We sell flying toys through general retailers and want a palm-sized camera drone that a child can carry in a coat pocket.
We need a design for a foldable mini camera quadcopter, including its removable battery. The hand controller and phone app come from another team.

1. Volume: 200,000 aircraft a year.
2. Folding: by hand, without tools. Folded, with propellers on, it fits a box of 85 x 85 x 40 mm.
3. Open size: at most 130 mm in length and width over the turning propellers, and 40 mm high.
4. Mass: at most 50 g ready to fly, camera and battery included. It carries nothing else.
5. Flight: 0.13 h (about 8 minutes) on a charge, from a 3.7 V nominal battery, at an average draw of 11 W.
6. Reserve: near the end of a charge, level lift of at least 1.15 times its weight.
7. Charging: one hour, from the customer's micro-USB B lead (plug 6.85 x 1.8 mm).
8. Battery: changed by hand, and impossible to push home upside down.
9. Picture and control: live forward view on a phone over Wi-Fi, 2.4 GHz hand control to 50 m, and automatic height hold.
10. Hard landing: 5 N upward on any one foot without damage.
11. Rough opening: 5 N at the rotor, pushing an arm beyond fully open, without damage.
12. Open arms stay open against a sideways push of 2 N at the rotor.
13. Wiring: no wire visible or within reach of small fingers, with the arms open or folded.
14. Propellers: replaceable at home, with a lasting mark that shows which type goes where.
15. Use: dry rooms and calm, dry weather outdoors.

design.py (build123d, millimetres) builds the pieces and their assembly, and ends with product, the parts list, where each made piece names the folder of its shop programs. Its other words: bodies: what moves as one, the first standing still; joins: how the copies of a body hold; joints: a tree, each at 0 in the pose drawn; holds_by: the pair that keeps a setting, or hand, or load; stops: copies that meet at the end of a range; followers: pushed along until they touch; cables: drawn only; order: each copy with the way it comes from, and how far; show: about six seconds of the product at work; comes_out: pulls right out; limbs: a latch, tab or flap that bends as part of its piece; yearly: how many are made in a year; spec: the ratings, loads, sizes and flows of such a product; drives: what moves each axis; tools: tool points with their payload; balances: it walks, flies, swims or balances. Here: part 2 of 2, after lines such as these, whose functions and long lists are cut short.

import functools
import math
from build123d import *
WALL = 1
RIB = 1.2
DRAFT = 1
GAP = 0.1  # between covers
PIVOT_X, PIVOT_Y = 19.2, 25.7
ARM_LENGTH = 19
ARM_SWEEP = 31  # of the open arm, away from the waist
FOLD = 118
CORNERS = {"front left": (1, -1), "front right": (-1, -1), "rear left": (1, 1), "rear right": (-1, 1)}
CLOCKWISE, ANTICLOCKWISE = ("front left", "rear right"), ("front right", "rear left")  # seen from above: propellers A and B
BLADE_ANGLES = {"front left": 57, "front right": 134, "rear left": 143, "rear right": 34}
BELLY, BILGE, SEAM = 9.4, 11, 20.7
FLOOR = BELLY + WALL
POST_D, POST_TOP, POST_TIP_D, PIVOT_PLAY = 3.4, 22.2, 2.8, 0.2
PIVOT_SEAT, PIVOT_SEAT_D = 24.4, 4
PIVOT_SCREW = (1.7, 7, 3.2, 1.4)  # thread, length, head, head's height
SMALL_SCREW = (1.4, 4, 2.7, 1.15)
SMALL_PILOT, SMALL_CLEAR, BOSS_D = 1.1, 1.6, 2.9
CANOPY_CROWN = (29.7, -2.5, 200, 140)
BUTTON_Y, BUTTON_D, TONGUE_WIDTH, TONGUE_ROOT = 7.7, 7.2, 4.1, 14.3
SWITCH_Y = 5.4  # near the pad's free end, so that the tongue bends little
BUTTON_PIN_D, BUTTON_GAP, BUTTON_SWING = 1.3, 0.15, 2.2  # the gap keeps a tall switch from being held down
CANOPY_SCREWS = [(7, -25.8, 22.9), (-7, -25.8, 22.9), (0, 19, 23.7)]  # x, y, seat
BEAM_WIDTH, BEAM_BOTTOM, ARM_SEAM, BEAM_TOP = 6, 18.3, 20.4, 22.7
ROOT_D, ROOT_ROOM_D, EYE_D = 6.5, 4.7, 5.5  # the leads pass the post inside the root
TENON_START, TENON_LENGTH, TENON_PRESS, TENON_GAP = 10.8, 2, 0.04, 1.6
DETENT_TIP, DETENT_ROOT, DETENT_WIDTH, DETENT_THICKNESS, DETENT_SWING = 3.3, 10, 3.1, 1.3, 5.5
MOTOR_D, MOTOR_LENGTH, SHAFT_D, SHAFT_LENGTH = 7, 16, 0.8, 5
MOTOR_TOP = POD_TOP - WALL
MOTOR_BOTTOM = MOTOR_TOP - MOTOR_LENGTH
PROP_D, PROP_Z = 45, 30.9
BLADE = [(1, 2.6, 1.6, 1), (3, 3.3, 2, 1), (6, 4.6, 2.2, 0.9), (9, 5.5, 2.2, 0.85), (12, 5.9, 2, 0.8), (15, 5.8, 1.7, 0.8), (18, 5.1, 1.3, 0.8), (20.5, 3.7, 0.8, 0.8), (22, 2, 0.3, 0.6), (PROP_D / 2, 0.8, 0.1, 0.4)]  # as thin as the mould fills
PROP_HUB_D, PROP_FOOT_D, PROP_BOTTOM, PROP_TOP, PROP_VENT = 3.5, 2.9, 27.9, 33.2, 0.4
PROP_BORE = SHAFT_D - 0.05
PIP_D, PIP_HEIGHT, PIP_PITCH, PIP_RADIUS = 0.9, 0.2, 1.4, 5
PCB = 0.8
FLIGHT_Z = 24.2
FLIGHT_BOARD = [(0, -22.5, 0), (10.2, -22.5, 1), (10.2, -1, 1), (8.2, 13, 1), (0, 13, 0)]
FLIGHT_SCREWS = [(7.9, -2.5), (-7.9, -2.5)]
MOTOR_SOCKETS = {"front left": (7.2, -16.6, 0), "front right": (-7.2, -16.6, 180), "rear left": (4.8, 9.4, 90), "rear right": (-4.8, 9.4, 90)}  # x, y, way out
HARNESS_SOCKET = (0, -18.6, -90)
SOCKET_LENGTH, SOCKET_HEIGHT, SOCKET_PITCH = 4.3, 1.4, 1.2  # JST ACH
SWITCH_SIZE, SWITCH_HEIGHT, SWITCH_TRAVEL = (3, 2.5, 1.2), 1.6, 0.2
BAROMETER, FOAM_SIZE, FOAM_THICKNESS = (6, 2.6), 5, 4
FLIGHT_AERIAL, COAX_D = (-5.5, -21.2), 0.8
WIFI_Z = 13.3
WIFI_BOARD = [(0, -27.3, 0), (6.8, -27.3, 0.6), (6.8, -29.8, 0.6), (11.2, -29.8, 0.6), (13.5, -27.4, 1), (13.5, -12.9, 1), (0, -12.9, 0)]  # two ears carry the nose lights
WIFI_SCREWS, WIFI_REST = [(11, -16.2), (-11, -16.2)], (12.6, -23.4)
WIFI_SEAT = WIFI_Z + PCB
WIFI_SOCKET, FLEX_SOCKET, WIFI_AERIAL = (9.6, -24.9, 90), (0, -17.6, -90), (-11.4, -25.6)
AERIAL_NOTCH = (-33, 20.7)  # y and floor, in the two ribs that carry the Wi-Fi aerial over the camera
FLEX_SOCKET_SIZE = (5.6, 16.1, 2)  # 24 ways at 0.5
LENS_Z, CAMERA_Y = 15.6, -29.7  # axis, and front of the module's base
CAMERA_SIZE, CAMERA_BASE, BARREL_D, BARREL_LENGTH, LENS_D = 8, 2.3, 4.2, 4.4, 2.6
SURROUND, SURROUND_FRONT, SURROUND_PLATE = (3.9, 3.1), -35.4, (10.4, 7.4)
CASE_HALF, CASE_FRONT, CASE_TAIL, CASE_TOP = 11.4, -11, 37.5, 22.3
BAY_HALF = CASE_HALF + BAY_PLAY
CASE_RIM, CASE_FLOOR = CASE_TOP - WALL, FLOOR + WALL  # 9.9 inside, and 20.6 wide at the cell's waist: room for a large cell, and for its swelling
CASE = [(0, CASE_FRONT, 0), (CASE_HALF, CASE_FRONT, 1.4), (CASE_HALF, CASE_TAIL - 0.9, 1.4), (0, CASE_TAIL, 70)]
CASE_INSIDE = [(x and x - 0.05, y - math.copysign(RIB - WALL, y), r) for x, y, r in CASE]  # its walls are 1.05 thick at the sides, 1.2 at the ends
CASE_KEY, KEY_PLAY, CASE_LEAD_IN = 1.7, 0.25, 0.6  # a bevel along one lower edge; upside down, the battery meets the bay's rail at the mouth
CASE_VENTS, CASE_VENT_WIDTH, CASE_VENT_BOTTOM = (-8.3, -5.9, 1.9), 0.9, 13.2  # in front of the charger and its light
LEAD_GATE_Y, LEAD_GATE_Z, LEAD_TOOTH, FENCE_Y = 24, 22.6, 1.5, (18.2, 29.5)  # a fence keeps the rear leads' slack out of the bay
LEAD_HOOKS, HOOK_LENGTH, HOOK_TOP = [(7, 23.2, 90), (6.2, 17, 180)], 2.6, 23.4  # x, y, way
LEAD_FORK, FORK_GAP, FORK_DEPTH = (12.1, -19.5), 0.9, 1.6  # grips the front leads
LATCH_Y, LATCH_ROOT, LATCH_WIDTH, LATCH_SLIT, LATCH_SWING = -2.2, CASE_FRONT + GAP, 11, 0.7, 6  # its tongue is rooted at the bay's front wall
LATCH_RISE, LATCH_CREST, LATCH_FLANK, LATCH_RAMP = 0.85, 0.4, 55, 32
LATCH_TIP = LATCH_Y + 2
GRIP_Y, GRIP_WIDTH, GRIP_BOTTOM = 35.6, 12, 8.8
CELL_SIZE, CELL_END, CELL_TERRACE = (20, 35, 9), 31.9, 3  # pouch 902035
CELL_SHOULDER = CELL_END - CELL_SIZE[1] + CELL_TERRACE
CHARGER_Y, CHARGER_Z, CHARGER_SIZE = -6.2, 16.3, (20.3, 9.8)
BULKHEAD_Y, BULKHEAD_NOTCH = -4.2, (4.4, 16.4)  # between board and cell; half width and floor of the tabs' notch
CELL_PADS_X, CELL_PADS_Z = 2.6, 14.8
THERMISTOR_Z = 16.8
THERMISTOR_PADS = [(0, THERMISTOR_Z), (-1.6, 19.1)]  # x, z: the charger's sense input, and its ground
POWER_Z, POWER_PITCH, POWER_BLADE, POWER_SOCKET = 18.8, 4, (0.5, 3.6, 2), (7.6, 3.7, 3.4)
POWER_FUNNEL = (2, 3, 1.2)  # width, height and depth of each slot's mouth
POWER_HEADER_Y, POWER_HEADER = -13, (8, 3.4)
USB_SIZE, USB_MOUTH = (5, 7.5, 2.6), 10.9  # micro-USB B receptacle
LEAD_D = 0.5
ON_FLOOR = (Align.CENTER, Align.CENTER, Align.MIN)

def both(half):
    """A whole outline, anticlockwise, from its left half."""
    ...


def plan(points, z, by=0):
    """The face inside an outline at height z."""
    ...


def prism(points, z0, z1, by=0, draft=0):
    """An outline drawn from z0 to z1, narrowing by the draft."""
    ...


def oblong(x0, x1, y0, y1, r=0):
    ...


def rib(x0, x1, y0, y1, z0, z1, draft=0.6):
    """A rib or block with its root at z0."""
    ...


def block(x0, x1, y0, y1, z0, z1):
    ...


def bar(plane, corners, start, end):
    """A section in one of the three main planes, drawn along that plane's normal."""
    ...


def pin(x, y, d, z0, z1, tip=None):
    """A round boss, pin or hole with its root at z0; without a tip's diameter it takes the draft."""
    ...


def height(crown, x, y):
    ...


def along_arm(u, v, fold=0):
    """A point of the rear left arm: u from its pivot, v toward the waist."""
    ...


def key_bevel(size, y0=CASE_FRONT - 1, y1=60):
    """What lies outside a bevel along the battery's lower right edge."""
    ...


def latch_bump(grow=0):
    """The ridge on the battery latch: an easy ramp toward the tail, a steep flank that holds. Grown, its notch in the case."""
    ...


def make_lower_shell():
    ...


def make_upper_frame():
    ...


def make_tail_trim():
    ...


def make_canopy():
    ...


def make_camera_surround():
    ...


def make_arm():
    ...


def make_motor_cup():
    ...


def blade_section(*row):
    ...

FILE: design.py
def propeller(pips):
    with BuildPart() as blade:
        loft([blade_section(*row) for row in BLADE])
        for r in (PIP_RADIUS + k * PIP_PITCH for k in range(pips)):
            back = max(point.Z for point, _ in blade.part.find_intersection_points(Axis((r, 0, 0), (0, 0, 1))))
            add(Plane((r, 0, back), z_dir=(0, 0.5, 1)) * pin(0, 0, PIP_D + 0.3, -PIP_HEIGHT, PIP_HEIGHT, PIP_D - 0.4))
    with BuildPart() as rotor:
        with BuildSketch(Plane.XZ) as hub:
            bottom, top, seat = PROP_BOTTOM - PROP_Z, PROP_TOP - PROP_Z, MOTOR_TOP + SHAFT_LENGTH - PROP_Z
            Polygon((PROP_VENT / 2, seat), (PROP_BORE / 2, seat), (PROP_BORE / 2, bottom + 0.3), (PROP_BORE / 2 + 0.2, bottom), (PROP_FOOT_D / 2, bottom), (PROP_HUB_D / 2, -1.2), (PROP_HUB_D / 2, top),
                    (PROP_VENT / 2, top), align=None)
            fillet(hub.vertices().group_by(Axis.Y)[-1].sort_by(Axis.X)[-1], 0.7)
        revolve(axis=Axis.Z)
        with PolarLocations(0, 2):
            add(blade.part)
    return rotor.part


def make_propeller_a():
    return propeller(pips=1)


def make_propeller_b():
    with BuildPart() as rotor:
        add(mirror(propeller(pips=2), about=Plane.XZ, mode=Mode.PRIVATE))
    return rotor.part


# ---------------------------------------------------------------- Battery case
def case_room(wall=WALL):
    return prism(both(CASE_INSIDE), CASE_RIM, CASE_FLOOR + wall - WALL, wall, 0.6) - key_bevel(CASE_KEY + 1.3 * wall)


def case_vents():
    return [rib(x - CASE_VENT_WIDTH / 2 - 0.05, x + CASE_VENT_WIDTH / 2 + 0.05, CASE_FRONT - 1, CASE_FRONT + 1.5, CASE_RIM, CASE_VENT_BOTTOM) for x in CASE_VENTS]


def power_window(grow=0):
    return block(-POWER_SOCKET[0] / 2 - GAP - grow, POWER_SOCKET[0] / 2 + GAP + grow, CASE_FRONT - 1, CASE_FRONT + 1.5, POWER_Z - POWER_SOCKET[2] / 2 - GAP, CASE_RIM)


def usb_window():
    middle = CHARGER_Y - PCB - USB_SIZE[2] / 2
    return rib(CASE_HALF - 1.5, CASE_HALF + 1, middle - USB_SIZE[2] / 2 - 0.25, middle + USB_SIZE[2] / 2 + 0.25, CASE_RIM, CHARGER_Z - USB_SIZE[1] / 2 - 0.15)


def make_battery_case():
    front, (notch, sill) = CHARGER_Y - PCB - GAP, BULKHEAD_NOTCH
    with BuildPart() as fittings:
        # a bulkhead keeps the board's heat and its parts from the cell
        add(rib(-12, 12, BULKHEAD_Y - RIB / 2, BULKHEAD_Y + RIB / 2, FLOOR, CASE_RIM - GAP))
        add(rib(-notch, notch, BULKHEAD_Y - RIB, BULKHEAD_Y + RIB, CASE_RIM, sill), mode=Mode.SUBTRACT)
        for sx in (1, -1):
            add(rib(sx * 9.4, sx * 12, CHARGER_Y - 0.02, BULKHEAD_Y, FLOOR, 19.5))  # the board leans on these when the plug goes in
            add(rib(sx * 8.3, sx * 12, CELL_SHOULDER - GAP - RIB, CELL_SHOULDER - GAP, FLOOR, 19.5))  # the cell's stops, at its shoulders and at its end
            add(rib(sx * 4, sx * 12, CELL_END + 0.3, CELL_END + 0.3 + RIB, FLOOR, 17))
        add(rib(-9.4, -12, front - RIB, front, FLOOR, 19.5))
        add(rib(-3, 4, front - RIB, front, FLOOR, CASE_FLOOR + 0.6))
        add(rib(-LATCH_WIDTH / 2 - 0.4, LATCH_WIDTH / 2 + 0.4, BULKHEAD_Y, CELL_SHOULDER - GAP, FLOOR, CASE_FLOOR + LATCH_RISE))  # over the latch's notch
        add(case_room(WALL / 2), mode=Mode.INTERSECT)
    with BuildPart() as case:
        add(prism(both(CASE), CASE_RIM, FLOOR, 0, 0.6))
        add(key_bevel(CASE_KEY), mode=Mode.SUBTRACT)
        add(bar(Plane.YZ, [(CASE_FRONT, FLOOR), (CASE_FRONT + CASE_LEAD_IN + GAP, FLOOR), (CASE_FRONT, FLOOR + CASE_LEAD_IN + GAP)], -12, 12), mode=Mode.SUBTRACT)
        add(prism(oblong(-GRIP_WIDTH / 2, GRIP_WIDTH / 2, GRIP_Y, GRIP_Y + RIB, 0.4), FLOOR, GRIP_BOTTOM, draft=DRAFT))  # the thumb pulls on this lip
        add(case_room(), mode=Mode.SUBTRACT)
        add(fittings.part)
        add([power_window(), usb_window(), *case_vents()], mode=Mode.SUBTRACT)
        add(latch_bump(0.04), mode=Mode.SUBTRACT)
    return case.part


def make_battery_lid():
    with BuildPart() as lid:
        loft([plan(both(CASE), CASE_RIM), plan(both(CASE), CASE_TOP - 0.4, 0.02), plan(both(CASE), CASE_TOP, 0.4)], ruled=True)
        # spigots at both ends locate it for welding
        with BuildPart():
            add(prism(both(CASE_INSIDE), CASE_RIM, CASE_RIM - 0.8, WALL + 0.05))
            add(prism(both(CASE_INSIDE), CASE_RIM, CASE_RIM - 0.8, WALL + RIB), mode=Mode.SUBTRACT)
            add(block(-12, 12, CASE_FRONT, CELL_END + 0.5, 0, 30), mode=Mode.SUBTRACT)
        for sx in (1, -1):
            add(block(sx * 4.6, sx * 9, CASE_FRONT + RIB + 0.05, CASE_FRONT + 2 * RIB, CASE_RIM, CASE_RIM - 0.8))
        # a rib stops the cell's upper shoulder
        add(rib(-7, 7, CELL_SHOULDER - GAP - RIB, CELL_SHOULDER - GAP, CASE_RIM, 18.3))
        # a tab closes the notch over the charging socket
        middle = CHARGER_Y - PCB - USB_SIZE[2] / 2
        add(block(CASE_HALF - WALL, CASE_HALF - 0.05, middle - USB_SIZE[2] / 2 + 0.1, middle + USB_SIZE[2] / 2 + 0.15, CASE_RIM, CHARGER_Z + USB_SIZE[1] / 2 + 0.15))
    return lid.part


# ---------------------------------------------------------------- Boards and foam
def make_flight_board():
    with BuildPart() as board:
        extrude(plan(both(FLIGHT_BOARD), 0), amount=PCB, dir=(0, 0, 1))
        with Locations(*((x, y, PCB) for x, y in FLIGHT_SCREWS)):
            Hole(SMALL_CLEAR / 2)
    return board.part


def make_camera_board():
    with BuildPart() as board:
        extrude(plan(both(WIFI_BOARD), 0), amount=PCB, dir=(0, 0, 1))
        with Locations(*((x, y, PCB) for x, y in WIFI_SCREWS)):
            Hole(SMALL_CLEAR / 2)
    return board.part


def make_battery_board():
    with BuildPart() as board:
        with BuildSketch() as outline:
            Rectangle(*CHARGER_SIZE)
            chamfer(outline.vertices().group_by(Axis.Y)[0].sort_by(Axis.X)[0], 1.1)  # over the case's bevel
            fillet(outline.vertices(), 0.5)
        extrude(amount=PCB)
    return board.part


def make_barometer_foam():
    with BuildPart() as foam:
        with BuildSketch():
            RectangleRounded(FOAM_SIZE, FOAM_SIZE, 1)
        extrude(amount=FOAM_THICKNESS)
    return foam.part


# ---------------------------------------------------------------- Bought parts
def make_motor_can():
    with BuildPart() as can:
        with Locations((0, 0, -MOTOR_LENGTH)):
            Cylinder(MOTOR_D / 2, MOTOR_LENGTH, align=ON_FLOOR)
        fillet(can.edges().group_by(Axis.Z)[-1], 0.4)
        Cylinder(1.25, 0.5, align=ON_FLOOR)  # nose of the front bush
        with Locations((0, 0, -MOTOR_LENGTH)):
            Cylinder(MOTOR_D / 2 - 0.5, 0.4, align=ON_FLOOR, mode=Mode.SUBTRACT)  # the brush cap lies inside the rim
        with PolarLocations(MOTOR_D * 0.3, 3, 90):
            Hole(0.35, 0.6)
        with Locations((0, 0, 0.5)):
            Hole(SHAFT_D / 2 + 0.03, MOTOR_LENGTH - 1.5)
    return can.part


def make_motor_shaft():
    with BuildPart() as shaft:
        with Locations((0, 0, 3 - MOTOR_LENGTH)):
            Cylinder(SHAFT_D / 2, SHAFT_LENGTH + MOTOR_LENGTH - 3, align=ON_FLOOR)
        chamfer(shaft.edges().group_by(Axis.Z)[-1], 0.1)
    return shaft.part


def make_reverse_motor_can():
    """The same can, with its brushes timed for the other way round."""
    return make_motor_can()


def make_reverse_motor_shaft():
    return make_motor_shaft()


def tapping_screw(d, length, head, high):
    """A cross-recessed pan head screw for plastics."""
    with BuildPart() as screw:
        Cylinder(head / 2, high, align=ON_FLOOR)
        fillet(screw.edges().group_by(Axis.Z)[-1], 0.42 * high)
        add(pin(0, 0, d, 0, 0.8 * d - length, d))
        add(pin(0, 0, d, 0.8 * d - length, -length, 0.3))
        with BuildSketch(Plane.XY.offset(high)):
            Rectangle(0.58 * head, 0.14 * head)
            Rectangle(0.14 * head, 0.58 * head)
        extrude(amount=-0.55 * high, mode=Mode.SUBTRACT)
    return screw.part


def make_pivot_screw():
    return tapping_screw(*PIVOT_SCREW)


def make_small_screw():
    return tapping_screw(*SMALL_SCREW)


def socket(ways):
    """A JST ACH header: the plug snaps in from above, its leads leave along +x."""
    with BuildPart() as header:
        Box(SOCKET_LENGTH, ways * SOCKET_PITCH + 1.8, SOCKET_HEIGHT, align=ON_FLOOR)
        with Locations((0.5, 0, 0.3)):
            Box(SOCKET_LENGTH, ways * SOCKET_PITCH + 0.6, SOCKET_HEIGHT, align=ON_FLOOR, mode=Mode.SUBTRACT)
    return header.part


def plug(ways):
    with BuildPart() as housing:
        with Locations((0.25, 0, 0.3)):
            Box(SOCKET_LENGTH - 0.5, ways * SOCKET_PITCH + 0.6, SOCKET_HEIGHT - 0.3, align=ON_FLOOR)
        chamfer(housing.edges().filter_by(Axis.Z).group_by(Axis.X)[0].sort_by(Axis.Y)[0], 0.5)  # key
    return housing.part


def make_motor_socket():
    return socket(2)


def make_motor_plug():
    return plug(2)


def make_harness_socket():
    return socket(4)


def make_harness_plug():
    return plug(4)


def make_flex_socket():
    with BuildPart() as body:
        Box(*FLEX_SOCKET_SIZE, align=ON_FLOOR)
        with Locations((FLEX_SOCKET_SIZE[0] / 2, 0, 0.9)):
            Box(1, 12.6, 0.4, mode=Mode.SUBTRACT)
    return body.part


def make_switch_body():
    with BuildPart() as body:
        Box(*SWITCH_SIZE, align=ON_FLOOR)
        with Locations((0, 0, SWITCH_SIZE[2])):
            Hole(0.8, 0.7)
    return body.part


def make_switch_plunger():
    with BuildPart() as plunger:
        foot = SWITCH_SIZE[2] - 0.7 + SWITCH_TRAVEL
        with Locations((0, 0, foot)):
            Cylinder(0.75, SWITCH_HEIGHT - foot, align=ON_FLOOR)
    return plunger.part


def make_power_header():
    """Hangs under the flight board; its two blades point to the tail."""
    drop = POWER_Z - FLIGHT_Z
    with BuildPart() as header:
        add(block(-POWER_HEADER[0] / 2, POWER_HEADER[0] / 2, -POWER_HEADER[1] / 2, POWER_HEADER[1] / 2, drop - 1.6, 0))
        with Locations((0, POWER_HEADER[1] / 2, drop)), GridLocations(POWER_PITCH, 0, 2, 1):
            Box(*POWER_BLADE, align=(Align.CENTER, Align.MIN, Align.CENTER))
        chamfer(header.edges().filter_by(Axis.X).group_by(Axis.Y)[-1], 0.4)
        chamfer(header.edges().filter_by(Axis.Z).group_by(Axis.Y)[-1], 0.18)
    return header.part


def make_power_socket():
    """A funnel leads each blade between two sprung contacts, which give 0.4 to either side."""
    wide, long, high = POWER_SOCKET
    throat = (POWER_BLADE[0] + 0.1, POWER_BLADE[2] + 0.6)
    with BuildPart() as slot:
        add(block(-throat[0] / 2, throat[0] / 2, -throat[1] / 2, throat[1] / 2, 0.3, long))
        loft([plan(oblong(-w / 2, w / 2, -h / 2, h / 2), z) for w, h, z in ((*throat, long - POWER_FUNNEL[2]), (*POWER_FUNNEL[:2], long))], ruled=True)
    with BuildPart() as body:
        Box(wide, high, long, align=ON_FLOOR)
        with GridLocations(POWER_PITCH, 0, 2, 1):
            add(slot.part, mode=Mode.SUBTRACT)
    return body.part


def make_usb_socket():
    """Micro-USB B receptacle, for a plug of 6.85 x 1.8; its mouth is at x = 0."""
    with BuildPart() as usb:
        with BuildSketch(Plane.YZ):
            with Locations((0, USB_SIZE[2] / 2)):
                RectangleRounded(USB_SIZE[1], USB_SIZE[2], 0.6)
        extrude(amount=-USB_SIZE[0])
        with BuildSketch(Plane.YZ):
            with Locations((0, USB_SIZE[2] / 2)):
                RectangleRounded(6.9, 1.85, 0.4)
            with Locations((0, USB_SIZE[2] / 2 + 0.3)):
                Rectangle(5, 0.6, mode=Mode.SUBTRACT)
        extrude(amount=-3.5, mode=Mode.SUBTRACT)
    return usb.part


def make_camera():
    """Sensor base and lens barrel; it looks along +z."""
    with BuildPart() as camera:
        Box(CAMERA_SIZE, CAMERA_SIZE, CAMERA_BASE, align=(Align.CENTER, Align.CENTER, Align.MAX))
        Cylinder(BARREL_D / 2, BARREL_LENGTH, align=ON_FLOOR)
        chamfer(camera.edges().group_by(Axis.Z)[-1], 0.3)
        with Locations((0, 0, BARREL_LENGTH - 0.7)):
            Sphere(1.2)
    return camera.part


def make_cell():
    wide, long, thick = CELL_SIZE
    with BuildPart() as cell:
        Box(wide, long - CELL_TERRACE, thick, align=(Align.CENTER, Align.MAX, Align.MIN))
        fillet(cell.edges(), 1.6)
        with Locations((0, CELL_TERRACE - long + 0.5, 3.5)):
            Box(wide - 4, CELL_TERRACE + 0.5, 4, align=(Align.CENTER, Align.MAX, Align.CENTER))  # sealed end with the tabs, under tape
    return cell.part


# ---------------------------------------------------------------- Places
def arm_place(corner):
    sx, sy = CORNERS[corner]
    return Location((sx * PIVOT_X, sy * PIVOT_Y, 0), (0, 0, math.degrees(math.atan2(sy * math.sin(math.radians(ARM_SWEEP)), sx * math.cos(math.radians(ARM_SWEEP))))))


def on_arm(corner, u, v, z):
    """A point of an arm: u from its pivot, v toward the waist."""
    (sx, sy), (x, y) = CORNERS[corner], along_arm(u, v)
    return [sx * x, sy * y, z]


def rotor_place(corner, z):
    return Location(tuple(on_arm(corner, ARM_LENGTH, 0, z)), (0, 0, BLADE_ANGLES[corner]))


def under_flight_board(x, y, way):
    return Pos(x, y, FLIGHT_Z) * Rot(Z=way) * Rot(X=180)


def on_camera_board(x, y, way):
    return Pos(x, y, WIFI_SEAT) * Rot(Z=way)


CHARGER_PLACE = Pos(0, CHARGER_Y, CHARGER_Z) * Rot(X=90)

if __name__ == "__main__":
    arm, cup, can, shaft = make_arm(), make_motor_cup(), make_motor_can(), make_motor_shaft()
    reverse_can, reverse_shaft = make_reverse_motor_can(), make_reverse_motor_shaft()
    propeller_a, propeller_b = make_propeller_a(), make_propeller_b()
    pivot_screw, small_screw = make_pivot_screw(), make_small_screw()
    motor_socket, motor_plug, harness_socket, harness_plug = make_motor_socket(), make_motor_plug(), make_harness_socket(), make_harness_plug()
    harness_places = [under_flight_board(*HARNESS_SOCKET), on_camera_board(*WIFI_SOCKET)]
    assembly = Compound(children=[
        Location() * make_lower_shell(),  # Lower shell-1
        Location() * make_upper_frame(),  # Upper frame-1
        Location() * make_tail_trim(),  # Tail trim-1
        Location() * make_canopy(),  # Canopy-1
        Location() * make_camera_surround(),  # Camera surround-1
        *[arm_place(c) * arm for c in CORNERS],  # Arm
        *[arm_place(c) * cup for c in CORNERS],  # Motor cup
        *[arm_place(c) * Pos(ARM_LENGTH, 0, MOTOR_TOP) * can for c in CLOCKWISE],  # Motor can
        *[rotor_place(c, MOTOR_TOP) * shaft for c in CLOCKWISE],  # Motor shaft
        *[arm_place(c) * Pos(ARM_LENGTH, 0, MOTOR_TOP) * reverse_can for c in ANTICLOCKWISE],  # Reverse motor can
        *[rotor_place(c, MOTOR_TOP) * reverse_shaft for c in ANTICLOCKWISE],  # Reverse motor shaft
        *[rotor_place(c, PROP_Z) * propeller_a for c in CLOCKWISE],  # Propeller A
        *[rotor_place(c, PROP_Z) * propeller_b for c in ANTICLOCKWISE],  # Propeller B
        *[Location((sx * PIVOT_X, sy * PIVOT_Y, PIVOT_SEAT), (0, 0, 20)) * pivot_screw for sx, sy in CORNERS.values()],  # Pivot screw
        *[Location(seat, (180, 0, 0)) * small_screw for seat in CANOPY_SCREWS],  # Small screw
        *[Location((x, y, FLIGHT_Z), (180, 0, 0)) * small_screw for x, y in FLIGHT_SCREWS],  # Small screw
        *[Location((x, y, WIFI_SEAT)) * small_screw for x, y in WIFI_SCREWS],  # Small screw
        Location((0, 0, FLIGHT_Z)) * make_flight_board(),  # Flight board-1
        Location((*BAROMETER, FLIGHT_Z + PCB)) * make_barometer_foam(),  # Barometer foam-1
        Location((0, SWITCH_Y, FLIGHT_Z + PCB)) * make_switch_body(),  # Switch body-1
        Location((0, SWITCH_Y, FLIGHT_Z + PCB)) * make_switch_plunger(),  # Switch plunger-1
        Location((0, POWER_HEADER_Y, FLIGHT_Z)) * make_power_header(),  # Power header-1
        *[under_flight_board(*place) * motor_socket for place in MOTOR_SOCKETS.values()],  # Motor socket
        *[under_flight_board(*place) * motor_plug for place in MOTOR_SOCKETS.values()],  # Motor plug
        *[place * harness_socket for place in harness_places],  # Harness socket
        *[place * harness_plug for place in harness_places],  # Harness plug
        Location((0, 0, WIFI_Z)) * make_camera_board(),  # Camera board-1
        on_camera_board(*FLEX_SOCKET) * make_flex_socket(),  # Flex socket-1
        Location((0, CAMERA_Y, LENS_Z), (90, 0, 0)) * make_camera(),  # Camera-1
        Location() * make_battery_case(),  # Battery case-1
        Location() * make_battery_lid(),  # Battery lid-1
        Location((0, CELL_END, CASE_FLOOR)) * make_cell(),  # Cell-1
        CHARGER_PLACE * make_battery_board(),  # Battery board-1
        CHARGER_PLACE * Pos(0, POWER_Z - CHARGER_Z, PCB) * make_power_socket(),  # Power socket-1
        CHARGER_PLACE * Pos(USB_MOUTH, 0, PCB) * make_usb_socket(),  # USB socket-1
    ])


# ---------------------------------------------------------------- Leads
def heading(x, y, way):
    return Vector(math.cos(math.radians(way)), math.sin(math.radians(way)), 0)


def plug_end(place, z, across):
    """Where a lead leaves a plug, and its direction there."""
    out = heading(*place)
    return Vector(place[0], place[1], z) + out * (SOCKET_LENGTH / 2) + Vector(-out.Y, out.X) * across, out


def on_body(points, body="body"):
    return [[body, list(point), list(way)] for point, way in points]


def motor_lead(corner, k):
    """From the brush cap down, up the cup's rib, along the beam and past the post inside the root; k is 1 for plus, -1 for minus.
    The bight from the root to its grip lies behind the post, clear of both stops, and bows by 3 mm at most as the arm folds."""
    (sx, sy), arm, v, z = CORNERS[corner], f"{corner} arm", 0.3 * k, 20.75 + 0.27 * k
    way = lambda du, dv, dz: list((Vector(on_arm(corner, du, dv, dz)) - Vector(on_arm(corner, 0, 0, 0))).normalized())
    rise, beside = ARM_LENGTH - MOTOR_D / 2 - LEAD_D / 2 - 0.05, (POST_D + ROOT_ROOM_D) / 4
    in_arm = [((rise + 3.2, v, MOTOR_BOTTOM + 0.4), (0, 0, -1)), ((rise + 1.6, v, MOTOR_BOTTOM - 1.6), (-1, 0, 0)), ((rise, v, MOTOR_BOTTOM), (0, 0, 1)), ((rise, v, 18.9), (0, 0, 1)),
              ((rise - 1.7, v, 20.7), (-1, 0, 0)), ((TENON_START, v, 20.7), (-1, 0, 0)), ((6, 0.9 + 0.1 * k, z), (-1, 0.1, 0)), ((1.5, 1.4, z), (-1, 0.45, 0)), ((0.1, beside, z), (-1, 0.12, 0)), ((-1.7, 2.45, z), (-1, 0.6, 0))]
    end, out = plug_end(MOTOR_SOCKETS[corner], FLIGHT_Z - 0.85, k * SOCKET_PITCH / 2)
    beside = -sx * k * LEAD_D / 2
    if sy < 0:
        x, y = LEAD_FORK[0] - 0.9 * beside, LEAD_FORK[1]
        in_body = [((13.4, -24.2, z), (-1, 0.3, 0.1)), ((x, y - 1.5, 22), (0, 1, 0.4)), ((x, y + WALL / 2, 22.4), (0, 1, 0.1)), ((10.9, end.Y, 22.8), (-1, 0, 0.3))]
    else:
        (x0, y0, _), (x1, y1, _), hooked = *LEAD_HOOKS, HOOK_TOP + LEAD_D / 2
        in_body = [((14.3, LEAD_GATE_Y + 0.6 - beside, 22), (-1, -0.1, 0.9)), ((BAY_HALF + RIB, LEAD_GATE_Y - beside, LEAD_GATE_Z + LEAD_D / 2), (-1, 0, 0)),
                   ((x0, y0 + 0.9 - beside, hooked), (-1, -0.1, 0)), ((x1 - 1 + beside, y1, hooked), (0, -1, 0))]
    in_body = [((sx * x, y, z), (sx * dx, dy, dz)) for (x, y, z), (dx, dy, dz) in in_body]
    return [[arm, on_arm(corner, *p), way(*d)] for p, d in in_arm] + on_body([*in_body, (end, -out)])


def harness_lead(k):
    """Laid in a loop, so that the lower shell can be opened like a book to reach the plugs."""
    start, out = plug_end(HARNESS_SOCKET, FLIGHT_Z - 0.85, k * SOCKET_PITCH)
    end, back = plug_end(WIFI_SOCKET, WIFI_SEAT + 0.85, k * SOCKET_PITCH)
    loop = [((-4.2 + 0.2 * k, -23.6 - 0.55 * k, 20.9), (-1, 0, -0.3)), ((-7.4 - 0.55 * k, -20.4, 20.2), (0, 1, -0.2)), ((-3, -16.6 + 0.55 * k, 19.6), (1, 0, 0)),
            ((4, -16.6 + 0.55 * k, 19.6), (1, 0, 0)), ((end.X, end.Y + 1.6, end.Z + 1.7), DOWN)]
    return on_body([(start, out), *loop, (end, -back)])


def cell_tab(side):
    """A nickel tab 2 wide, folded over the bulkhead for slack."""
    x, sill, face = side * CELL_PADS_X, BULKHEAD_NOTCH[1], BULKHEAD_Y + RIB / 2
    return on_body([((x, CELL_END - CELL_SIZE[1], CELL_PADS_Z), FORE), ((x, face + 0.05, CELL_PADS_Z + 0.5), UP), ((x, face + 0.05, sill + 0.2), UP), ((x, (face + CHARGER_Y) / 2, sill + 1.3), FORE),
                    ((x, CHARGER_Y + 0.05, sill), DOWN), ((x, CHARGER_Y + 0.05, CELL_PADS_Z), DOWN)], "battery")


def thermistor_lead(x, z):
    """From under the tape on the cell's sealed end, over the bulkhead to its pad."""
    return on_body([((x / 2, CELL_SHOULDER - 2, THERMISTOR_Z), (0, -1, 1.5)), ((x, BULKHEAD_Y, max(z, THERMISTOR_Z + 1)), FORE), ((x, CHARGER_Y, z), (0, -1, -1))], "battery")


# ---------------------------------------------------------------- The product
BLACK, MOTOR = "#1e1e1e plastic", "coreless motor 7 x 16, shaft 0.8, 3.7 V, 50000 rpm, 1.4 A with its propeller"
MOTOR_A, MOTOR_B = f"{MOTOR}, clockwise, red and blue leads", f"{MOTOR}, anticlockwise, white and black leads"
NUMBERED = list(enumerate(CORNERS, 1))
CANS, SHAFTS, PROPELLERS = ({corner: f"{name}-{n}" for name, corners in zip(names, (CLOCKWISE, ANTICLOCKWISE)) for n, corner in enumerate(corners, 1)}
                            for names in (("Motor can", "Reverse motor can"), ("Motor shaft", "Reverse motor shaft"), ("Propeller A", "Propeller B")))
SPIN = {corner: -1 if corner in CLOCKWISE else 1 for corner in CORNERS}
LEAD_COLOURS = {-1: ("red", "blue"), 1: ("white", "black")}
UP, DOWN, FORE, AFT = [0, 0, 1], [0, 0, -1], [0, -1, 0], [0, 1, 0]
FOLDED = {f"{corner} fold": FOLD for corner in CORNERS}
# The blades stop side by side, and stay so while the arms fold, to clear each other
PARKED = {f"{corner} rotor": SPIN[corner] * 1800 + 40 - BLADE_ANGLES[corner] for corner in CORNERS}
STOWED = {f"{corner} rotor": PARKED[f"{corner} rotor"] + sx * sy * FOLD for corner, (sx, sy) in CORNERS.items()}


def moulded(folder, finish=BLACK, material="ABS"):
    return {"folder": folder, "material": material, "finish": finish}


def bought(name, material, finish, grams, **more):
    return {"bought": name, "material": material, "finish": finish, "grams": grams, **more}


def copies(name, *numbers):
    return [f"{name}-{n}" for n in numbers]


def put(names, way, travel):
    return {"put": [names] if isinstance(names, str) else names, "from": way, "travel": travel}


product = {
    "name": "Foldable mini camera quadcopter",
    "yearly": 200000,
    "pieces": {
        "Lower shell": moulded("lower_shell"),
        "Upper frame": moulded("upper_frame"),
        "Tail trim": moulded("tail_trim", "#808080 plastic"),
        "Canopy": moulded("canopy", "#f6f6f6 plastic"),
        "Camera surround": moulded("camera_surround"),
        "Arm": moulded("arm", material="PP"),
        "Motor cup": moulded("motor_cup", material="PP"),
        "Propeller A": moulded("propeller_a", "#303030 plastic", "PP"),
        "Propeller B": moulded("propeller_b", "#303030 plastic", "PP"),
        "Battery case": moulded("battery_case"),
        "Battery lid": moulded("battery_lid"),
        "Flight board": {"folder": "flight_board", "material": "FR4", "finish": "green"},
        "Camera board": {"folder": "camera_board", "material": "FR4", "finish": "black"},
        "Battery board": {"folder": "battery_board", "material": "FR4", "finish": "green"},
        "Barometer foam": {"folder": "barometer_foam", "material": "foam", "finish": "dark grey foam"},
        "Motor can": bought(MOTOR_A, "steel, nickel plated", "nickel", 2.93),
        "Motor shaft": bought(MOTOR_A, "stainless steel", "steel", 0.07),
        "Reverse motor can": bought(MOTOR_B, "steel, nickel plated", "nickel", 2.93),
        "Reverse motor shaft": bought(MOTOR_B, "stainless steel", "steel", 0.07),
        "Pivot screw": {"bought": "TAPPING 1.7x7", "finish": "nickel"},
        "Small screw": {"bought": "TAPPING 1.4x4", "finish": "nickel"},
        "Cell": bought("lithium polymer pouch cell 902035, 3.7 V, 450 mAh, 25 C, charging at up to 0.9 A, with tabs and a 100k thermistor on two leads", "foil pouch, lithium polymer", "silver foil", 10.5),
        "Camera": bought("camera module 8 x 8, OV2640, 720p as JPEG, with a 24-way flexible tail", "plastic, glass", "black plastic", 0.4),
        "Switch body": bought("tactile switch 3 x 2.5 x 1.6, surface mount, 1.6 N", "nylon, steel", "steel", 0.02),
        "Switch plunger": bought("tactile switch 3 x 2.5 x 1.6, surface mount, 1.6 N", "nylon", "black plastic", 0.005),
        "Motor socket": bought("JST ACH connector pair, 2 ways, 2 A", "nylon, brass", "ivory plastic", 0.03),
        "Motor plug": bought("JST ACH connector pair, 2 ways, 2 A", "nylon, brass", "white plastic", 0.02),
        "Harness socket": bought("JST ACH connector pair, 4 ways, 2 A", "nylon, brass", "ivory plastic", 0.04),
        "Harness plug": bought("JST ACH connector pair, 4 ways, 2 A", "nylon, brass", "white plastic", 0.03),
        "Flex socket": bought("FPC connector, 24 ways at 0.5 mm", "nylon, phosphor bronze", "ivory plastic", 0.25),
        "Power header": bought("battery blade header, 2 poles at 4 mm, 7 A", "nylon, brass", "black plastic", 0.35),
        "Power socket": bought("battery blade socket with funnels and sprung contacts, 2 poles at 4 mm, 7 A", "nylon, phosphor bronze", "black plastic", 0.2),
        "USB socket": bought("micro-USB B socket, surface mount, 5 V 1.8 A", "stainless steel, nylon", "steel", 0.2),
    },
    "bodies": {
        "body": ["Lower shell-1"],
        **{f"{corner} arm": [f"Arm-{n}", f"Motor cup-{n}", CANS[corner]] for n, corner in NUMBERED},
        **{f"{corner} propeller": [SHAFTS[corner], PROPELLERS[corner]] for corner in CORNERS},
        "battery": ["Battery case-1", "Battery lid-1", "Cell-1", "Battery board-1", "Power socket-1", "USB socket-1"],
        "plunger": ["Switch plunger-1"],
    },
    "joins": [
        *[[CANS[corner], f"{half}-{n}", "press"] for n, corner in NUMBERED for half in ("Arm", "Motor cup")],
        *[[f"Motor cup-{n}", f"Arm-{n}", "snap"] for n, _ in NUMBERED],
        *[[PROPELLERS[corner], SHAFTS[corner], "press"] for corner in CORNERS],
        ["Tail trim-1", "Upper frame-1", "glue"],  # solvent cement; the pegs locate it
        ["Camera-1", "Camera surround-1", "glue"],
        ["Camera surround-1", "Lower shell-1", "glue"],  # solvent cement, in its pocket
        ["Barometer foam-1", "Flight board-1", "glue"],  # a ring of pressure-sensitive adhesive round the sensor
        ["Cell-1", "Battery case-1", "glue"],  # double-sided tape
        ["Battery lid-1", "Battery case-1", "weld"],
        *[[part, "Flight board-1", "solder"] for part in ["Switch body-1", "Power header-1", "Harness socket-1", *copies("Motor socket", 1, 2, 3, 4)]],
        *[[part, "Camera board-1", "solder"] for part in ("Harness socket-2", "Flex socket-1")],
        *[[part, "Battery board-1", "solder"] for part in ("Power socket-1", "USB socket-1")],
    ],
    "joints": [
        *[{"name": f"{corner} fold", "type": "hinge", "on": "body", "moves": f"{corner} arm", "at": on_arm(corner, 0, 0, ARM_SEAM), "axis": [0, 0, -math.prod(CORNERS[corner])],
           "range": [0, FOLD], "holds_by": [f"Motor cup-{n}", "Lower shell-1"]} for n, corner in NUMBERED],
        *[{"name": f"{corner} rotor", "type": "hinge", "on": f"{corner} arm", "moves": f"{corner} propeller", "at": on_arm(corner, ARM_LENGTH, 0, MOTOR_TOP), "axis": UP} for corner in CORNERS],
        {"name": "battery slide", "type": "slide", "on": "body", "moves": "battery", "at": [0, 0, CHARGER_Z], "axis": AFT, "range": [0, CASE_TAIL - CASE_FRONT], "comes_out": True,
         "holds_by": ["Battery case-1", "Lower shell-1"]},
        {"name": "switch", "type": "slide", "on": "body", "moves": "plunger", "at": [0, SWITCH_Y, FLIGHT_Z + PCB + SWITCH_HEIGHT], "axis": DOWN, "range": [0, SWITCH_TRAVEL],
         "holds_by": ["Switch plunger-1", "Switch body-1"]},
    ],
    "stops": [{"joint": f"{corner} fold", "at": angle, "between": pair} for n, corner in NUMBERED
              for angle, pair in ((0, [f"Motor cup-{n}", "Lower shell-1"]), (FOLD, [f"Arm-{n}", "Upper frame-1"]))],

    "limbs": [
        *[{"name": f"{corner} detent", "of": f"Motor cup-{n}", "box": [[DETENT_TIP - 0.2, -DETENT_WIDTH / 2 - 0.2, 17.5], [DETENT_ROOT, DETENT_WIDTH / 2 + 0.2, BEAM_BOTTOM + DETENT_THICKNESS + 0.2]],
           "at": on_arm(corner, DETENT_ROOT, 0, BEAM_BOTTOM + DETENT_THICKNESS / 2), "axis": list(arm_place(corner).y_axis.direction), "range": [0, DETENT_SWING]} for n, corner in NUMBERED],
        {"name": "battery latch", "of": "Lower shell-1", "box": [[-LATCH_WIDTH / 2 - 0.2, LATCH_ROOT, BELLY - 0.2], [LATCH_WIDTH / 2 + 0.2, LATCH_TIP + 0.2, FLOOR + LATCH_RISE + 0.2]],
         "at": [0, LATCH_ROOT, BELLY + WALL / 2], "axis": [-1, 0, 0], "range": [0, LATCH_SWING]},
        {"name": "power button", "of": "Canopy-1", "box": [[-BUTTON_D / 2 - 0.1, BUTTON_Y - BUTTON_D / 2 - 0.1, 26.4], [BUTTON_D / 2 + 0.1, TONGUE_ROOT, 30]],
         "at": [0, TONGUE_ROOT, height(CANOPY_CROWN, 0, TONGUE_ROOT) - WALL / 2], "axis": [1, 0, 0], "range": [0, BUTTON_SWING]},
    ],
    "followers": [
        *[{"joint": f"{corner} detent", "between": [f"{corner} detent", "Lower shell-1"], "toward": -1} for corner in CORNERS],
        {"joint": "battery latch", "between": ["battery latch", "Battery case-1"], "toward": -1},
        {"joint": "switch", "between": ["Switch plunger-1", "power button"], "toward": -1},
    ],
    # 0.68 mN m an ampere: 1.4 A gives some 17 g of thrust at 30,000 rpm on 3.7 V, and 14.5 g on a cell sagged to 3.3 V; hovering needs 11
    # A blocked motor would draw 3.6 A. The processor reads each motor's shunt in every pulse, holds it to 1.9 A, and stops all four if one stays there for 0.1 s
    "drives": [{"joint": f"{corner} rotor", "by": [CANS[corner], SHAFTS[corner]], "rated": 0.0007, "peak": 0.0012, "speed": 186000, "brake": False} for corner in CORNERS],
    "tools": [{"on": "Camera-1", "at": [0, SURROUND_FRONT, LENS_Z], "payload_kg": 0.005}],  # it has no load mount; this is what the take-off limit of 50 g leaves
    "balances": True,
    # Rails: CELL, 3.7 V, 6 A at full throttle, from the cell through its two tabs, the protection switch on the battery board (it trips at 14 A) and the blade connector, plus on the left, to the flight board.
    #   +3V0, 70 mA, from the flight board's regulator, which the button wakes and the processor holds on: processor, radio, gyro, barometer, two red tail lights that glow through the canopy.
    #   +3V3, 0.35 A, from a buck-boost converter on the flight board, however the cell sags; through the four-lead harness, with a serial line each way, to the camera board:
    #   Wi-Fi processor and two green nose lights. There two regulators make 2.8 and 1.2 V, and the flexible tail takes them to the camera.
    #   USB, 5 V, 0.65 A at most, into the switching charger on the battery board, set to 0.7 A into the cell, with its light; the cell's thermistor stops it above 45 C.
    # Motors: each has a low-side MOSFET of 5 A with a shunt and a flyback diode, a 2 A plug and two leads through its arm. Red and white are plus. No brakes, encoders or fans.
    # The button's switch carries only a signal of under 0.1 mA.
    # Stop: the button, the radio or the phone makes the processor drop all four gates; pulling the battery isolates the supply.
    "cables": [
        *[{"d": LEAD_D, "finish": f"{colour} pvc", "through": motor_lead(corner, k)} for corner in CORNERS for k, colour in zip((1, -1), LEAD_COLOURS[SPIN[corner]])],
        *[{"d": LEAD_D, "finish": f"{colour} pvc", "through": harness_lead(k - 1.5)} for k, colour in enumerate(("red", "yellow", "green", "black"))],
        *[{"d": 0.1, "finish": "nickel", "through": cell_tab(side)} for side in (1, -1)],
        *[{"d": 0.4, "finish": "yellow pvc", "through": thermistor_lead(*pad)} for pad in THERMISTOR_PADS],
        {"d": 0.3, "finish": "amber plastic", "through": on_body([((0, CAMERA_Y + CAMERA_BASE, 17.6), AFT), ((0, -25.4, 16.3), (0, 0.5, -1)), ((0, -23.4, WIFI_SEAT + 0.9), AFT),
                                                                  ((0, FLEX_SOCKET[1] - FLEX_SOCKET_SIZE[0] / 2, WIFI_SEAT + 0.9), AFT)])},
        # Quarter-wave aerials for 2.4 GHz, at opposite ends. The receiver's is the last 30 mm of a coaxial lead, stripped of its braid, round the canopy's tail
        {"d": COAX_D, "finish": "grey pvc", "through": on_body([((*FLIGHT_AERIAL, FLIGHT_Z + PCB), (0, 0.6, 1)), ((-5.4, -17, 27.1), AFT), ((-5.2, 0, 27.3), AFT), ((-5.3, 16.5, 26.7), AFT), ((-4.9, 22.5, 26.2), AFT),
                                                                ((0, 25.2, 26.1), (1, 0, 0)), ((4.9, 22.5, 26.2), FORE), ((5, 20.5, 26.4), FORE)])},
        {"d": LEAD_D, "finish": "black pvc", "through": on_body([((*WIFI_AERIAL, WIFI_SEAT), UP), ((-11, -29, 19.2), (0.2, -1, 0.7)), ((-6.5, AERIAL_NOTCH[0], AERIAL_NOTCH[1] + LEAD_D / 2), (1, 0, 0)),
                                                                 ((9, AERIAL_NOTCH[0], AERIAL_NOTCH[1] + LEAD_D / 2), (1, 0, 0))])},
    ],
    # Built on its back, in a nest with holes for the driver: each arm drops on its spigot and its leads are plugged in, then the lower shell brings the posts
    "order": [
        put("Canopy-1", DOWN, 10),
        {"group": "flight board", "steps": [
            put("Flight board-1", UP, 5), put(["Switch body-1", "Switch plunger-1"], UP, 5), put("Power header-1", DOWN, 5),
            put([*copies("Motor socket", 1, 2, 3, 4), "Harness socket-1"], DOWN, 5), put("Barometer foam-1", UP, 5)]},
        put("@flight board", DOWN, 15),
        put(copies("Small screw", 4, 5), DOWN, 12),
        {"group": "frame", "steps": [put("Upper frame-1", UP, 10), put("Tail trim-1", UP, 10)]},
        put("@frame", DOWN, 15),
        put(copies("Small screw", 1, 2, 3), DOWN, 12),
        *[step for n, corner in NUMBERED for step in (
            {"group": f"{corner} arm", "steps": [put(f"Arm-{n}", UP, 10), put([CANS[corner], SHAFTS[corner]], DOWN, 20), put(f"Motor cup-{n}", DOWN, 15)]},
            put(f"@{corner} arm", DOWN, 15), put(f"Motor plug-{n}", DOWN, 8))],
        {"group": "camera", "steps": [put("Camera surround-1", UP, 10), put("Camera-1", AFT, 10)]},
        {"group": "camera board", "steps": [put("Camera board-1", UP, 5), put(["Flex socket-1", "Harness socket-2"], UP, 5), put("Harness plug-2", UP, 5)]},
        # the camera's tail is locked in its socket on the bench; camera and board then go in one after the other
        {"group": "lower half", "steps": [put("Lower shell-1", UP, 20), {"put": ["@camera"], "path": [[0, 6, 0], [0, 0, 20]]}, put("@camera board", UP, 20), put(copies("Small screw", 6, 7), UP, 20)]},
        put("Harness plug-1", DOWN, 8),
        put("@lower half", DOWN, 30),
        put(copies("Pivot screw", 1, 2, 3, 4), UP, 12),
        {"group": "battery board", "steps": [put("Battery board-1", UP, 5), put(["Power socket-1", "USB socket-1"], FORE, 8)]},
        # the cell's tabs are soldered to the board first, and the two go in together
        {"group": "battery", "steps": [put("Battery case-1", UP, 10), put(["Cell-1", "@battery board"], UP, 15), put("Battery lid-1", UP, 8)]},
        put("@battery", AFT, 52),
        put(list(PROPELLERS.values()), UP, 8),
    ],
    "show": [
        {"move": {"battery slide": 26}, "seconds": 0.5},
        {"move": {"battery slide": 0}, "seconds": 0.5},
        {"move": {"power button": BUTTON_SWING}, "seconds": 0.3},
        {"move": {"power button": 0}, "light": True, "seconds": 0.3},
        {"move": PARKED, "seconds": 2.8, "steady": True},
        {"move": FOLDED | STOWED, "seconds": 1.2},
        {"move": dict.fromkeys(FOLDED, 0) | PARKED, "seconds": 1},
    ],
    "spec": {"grams": 45, "size": [None, None, 35], "volts": 3.7, "watts": 11, "run_hours": 0.13,
             # a hard landing on one foot, eleven times the weight; an arm opened against its stop
             "loads": [{"on": "Motor cup-1", "newtons": 5, "way": UP, "at": on_arm("front left", ARM_LENGTH, 0, 0)}, {"joint": "rear left fold", "newtons": 5}]},
}
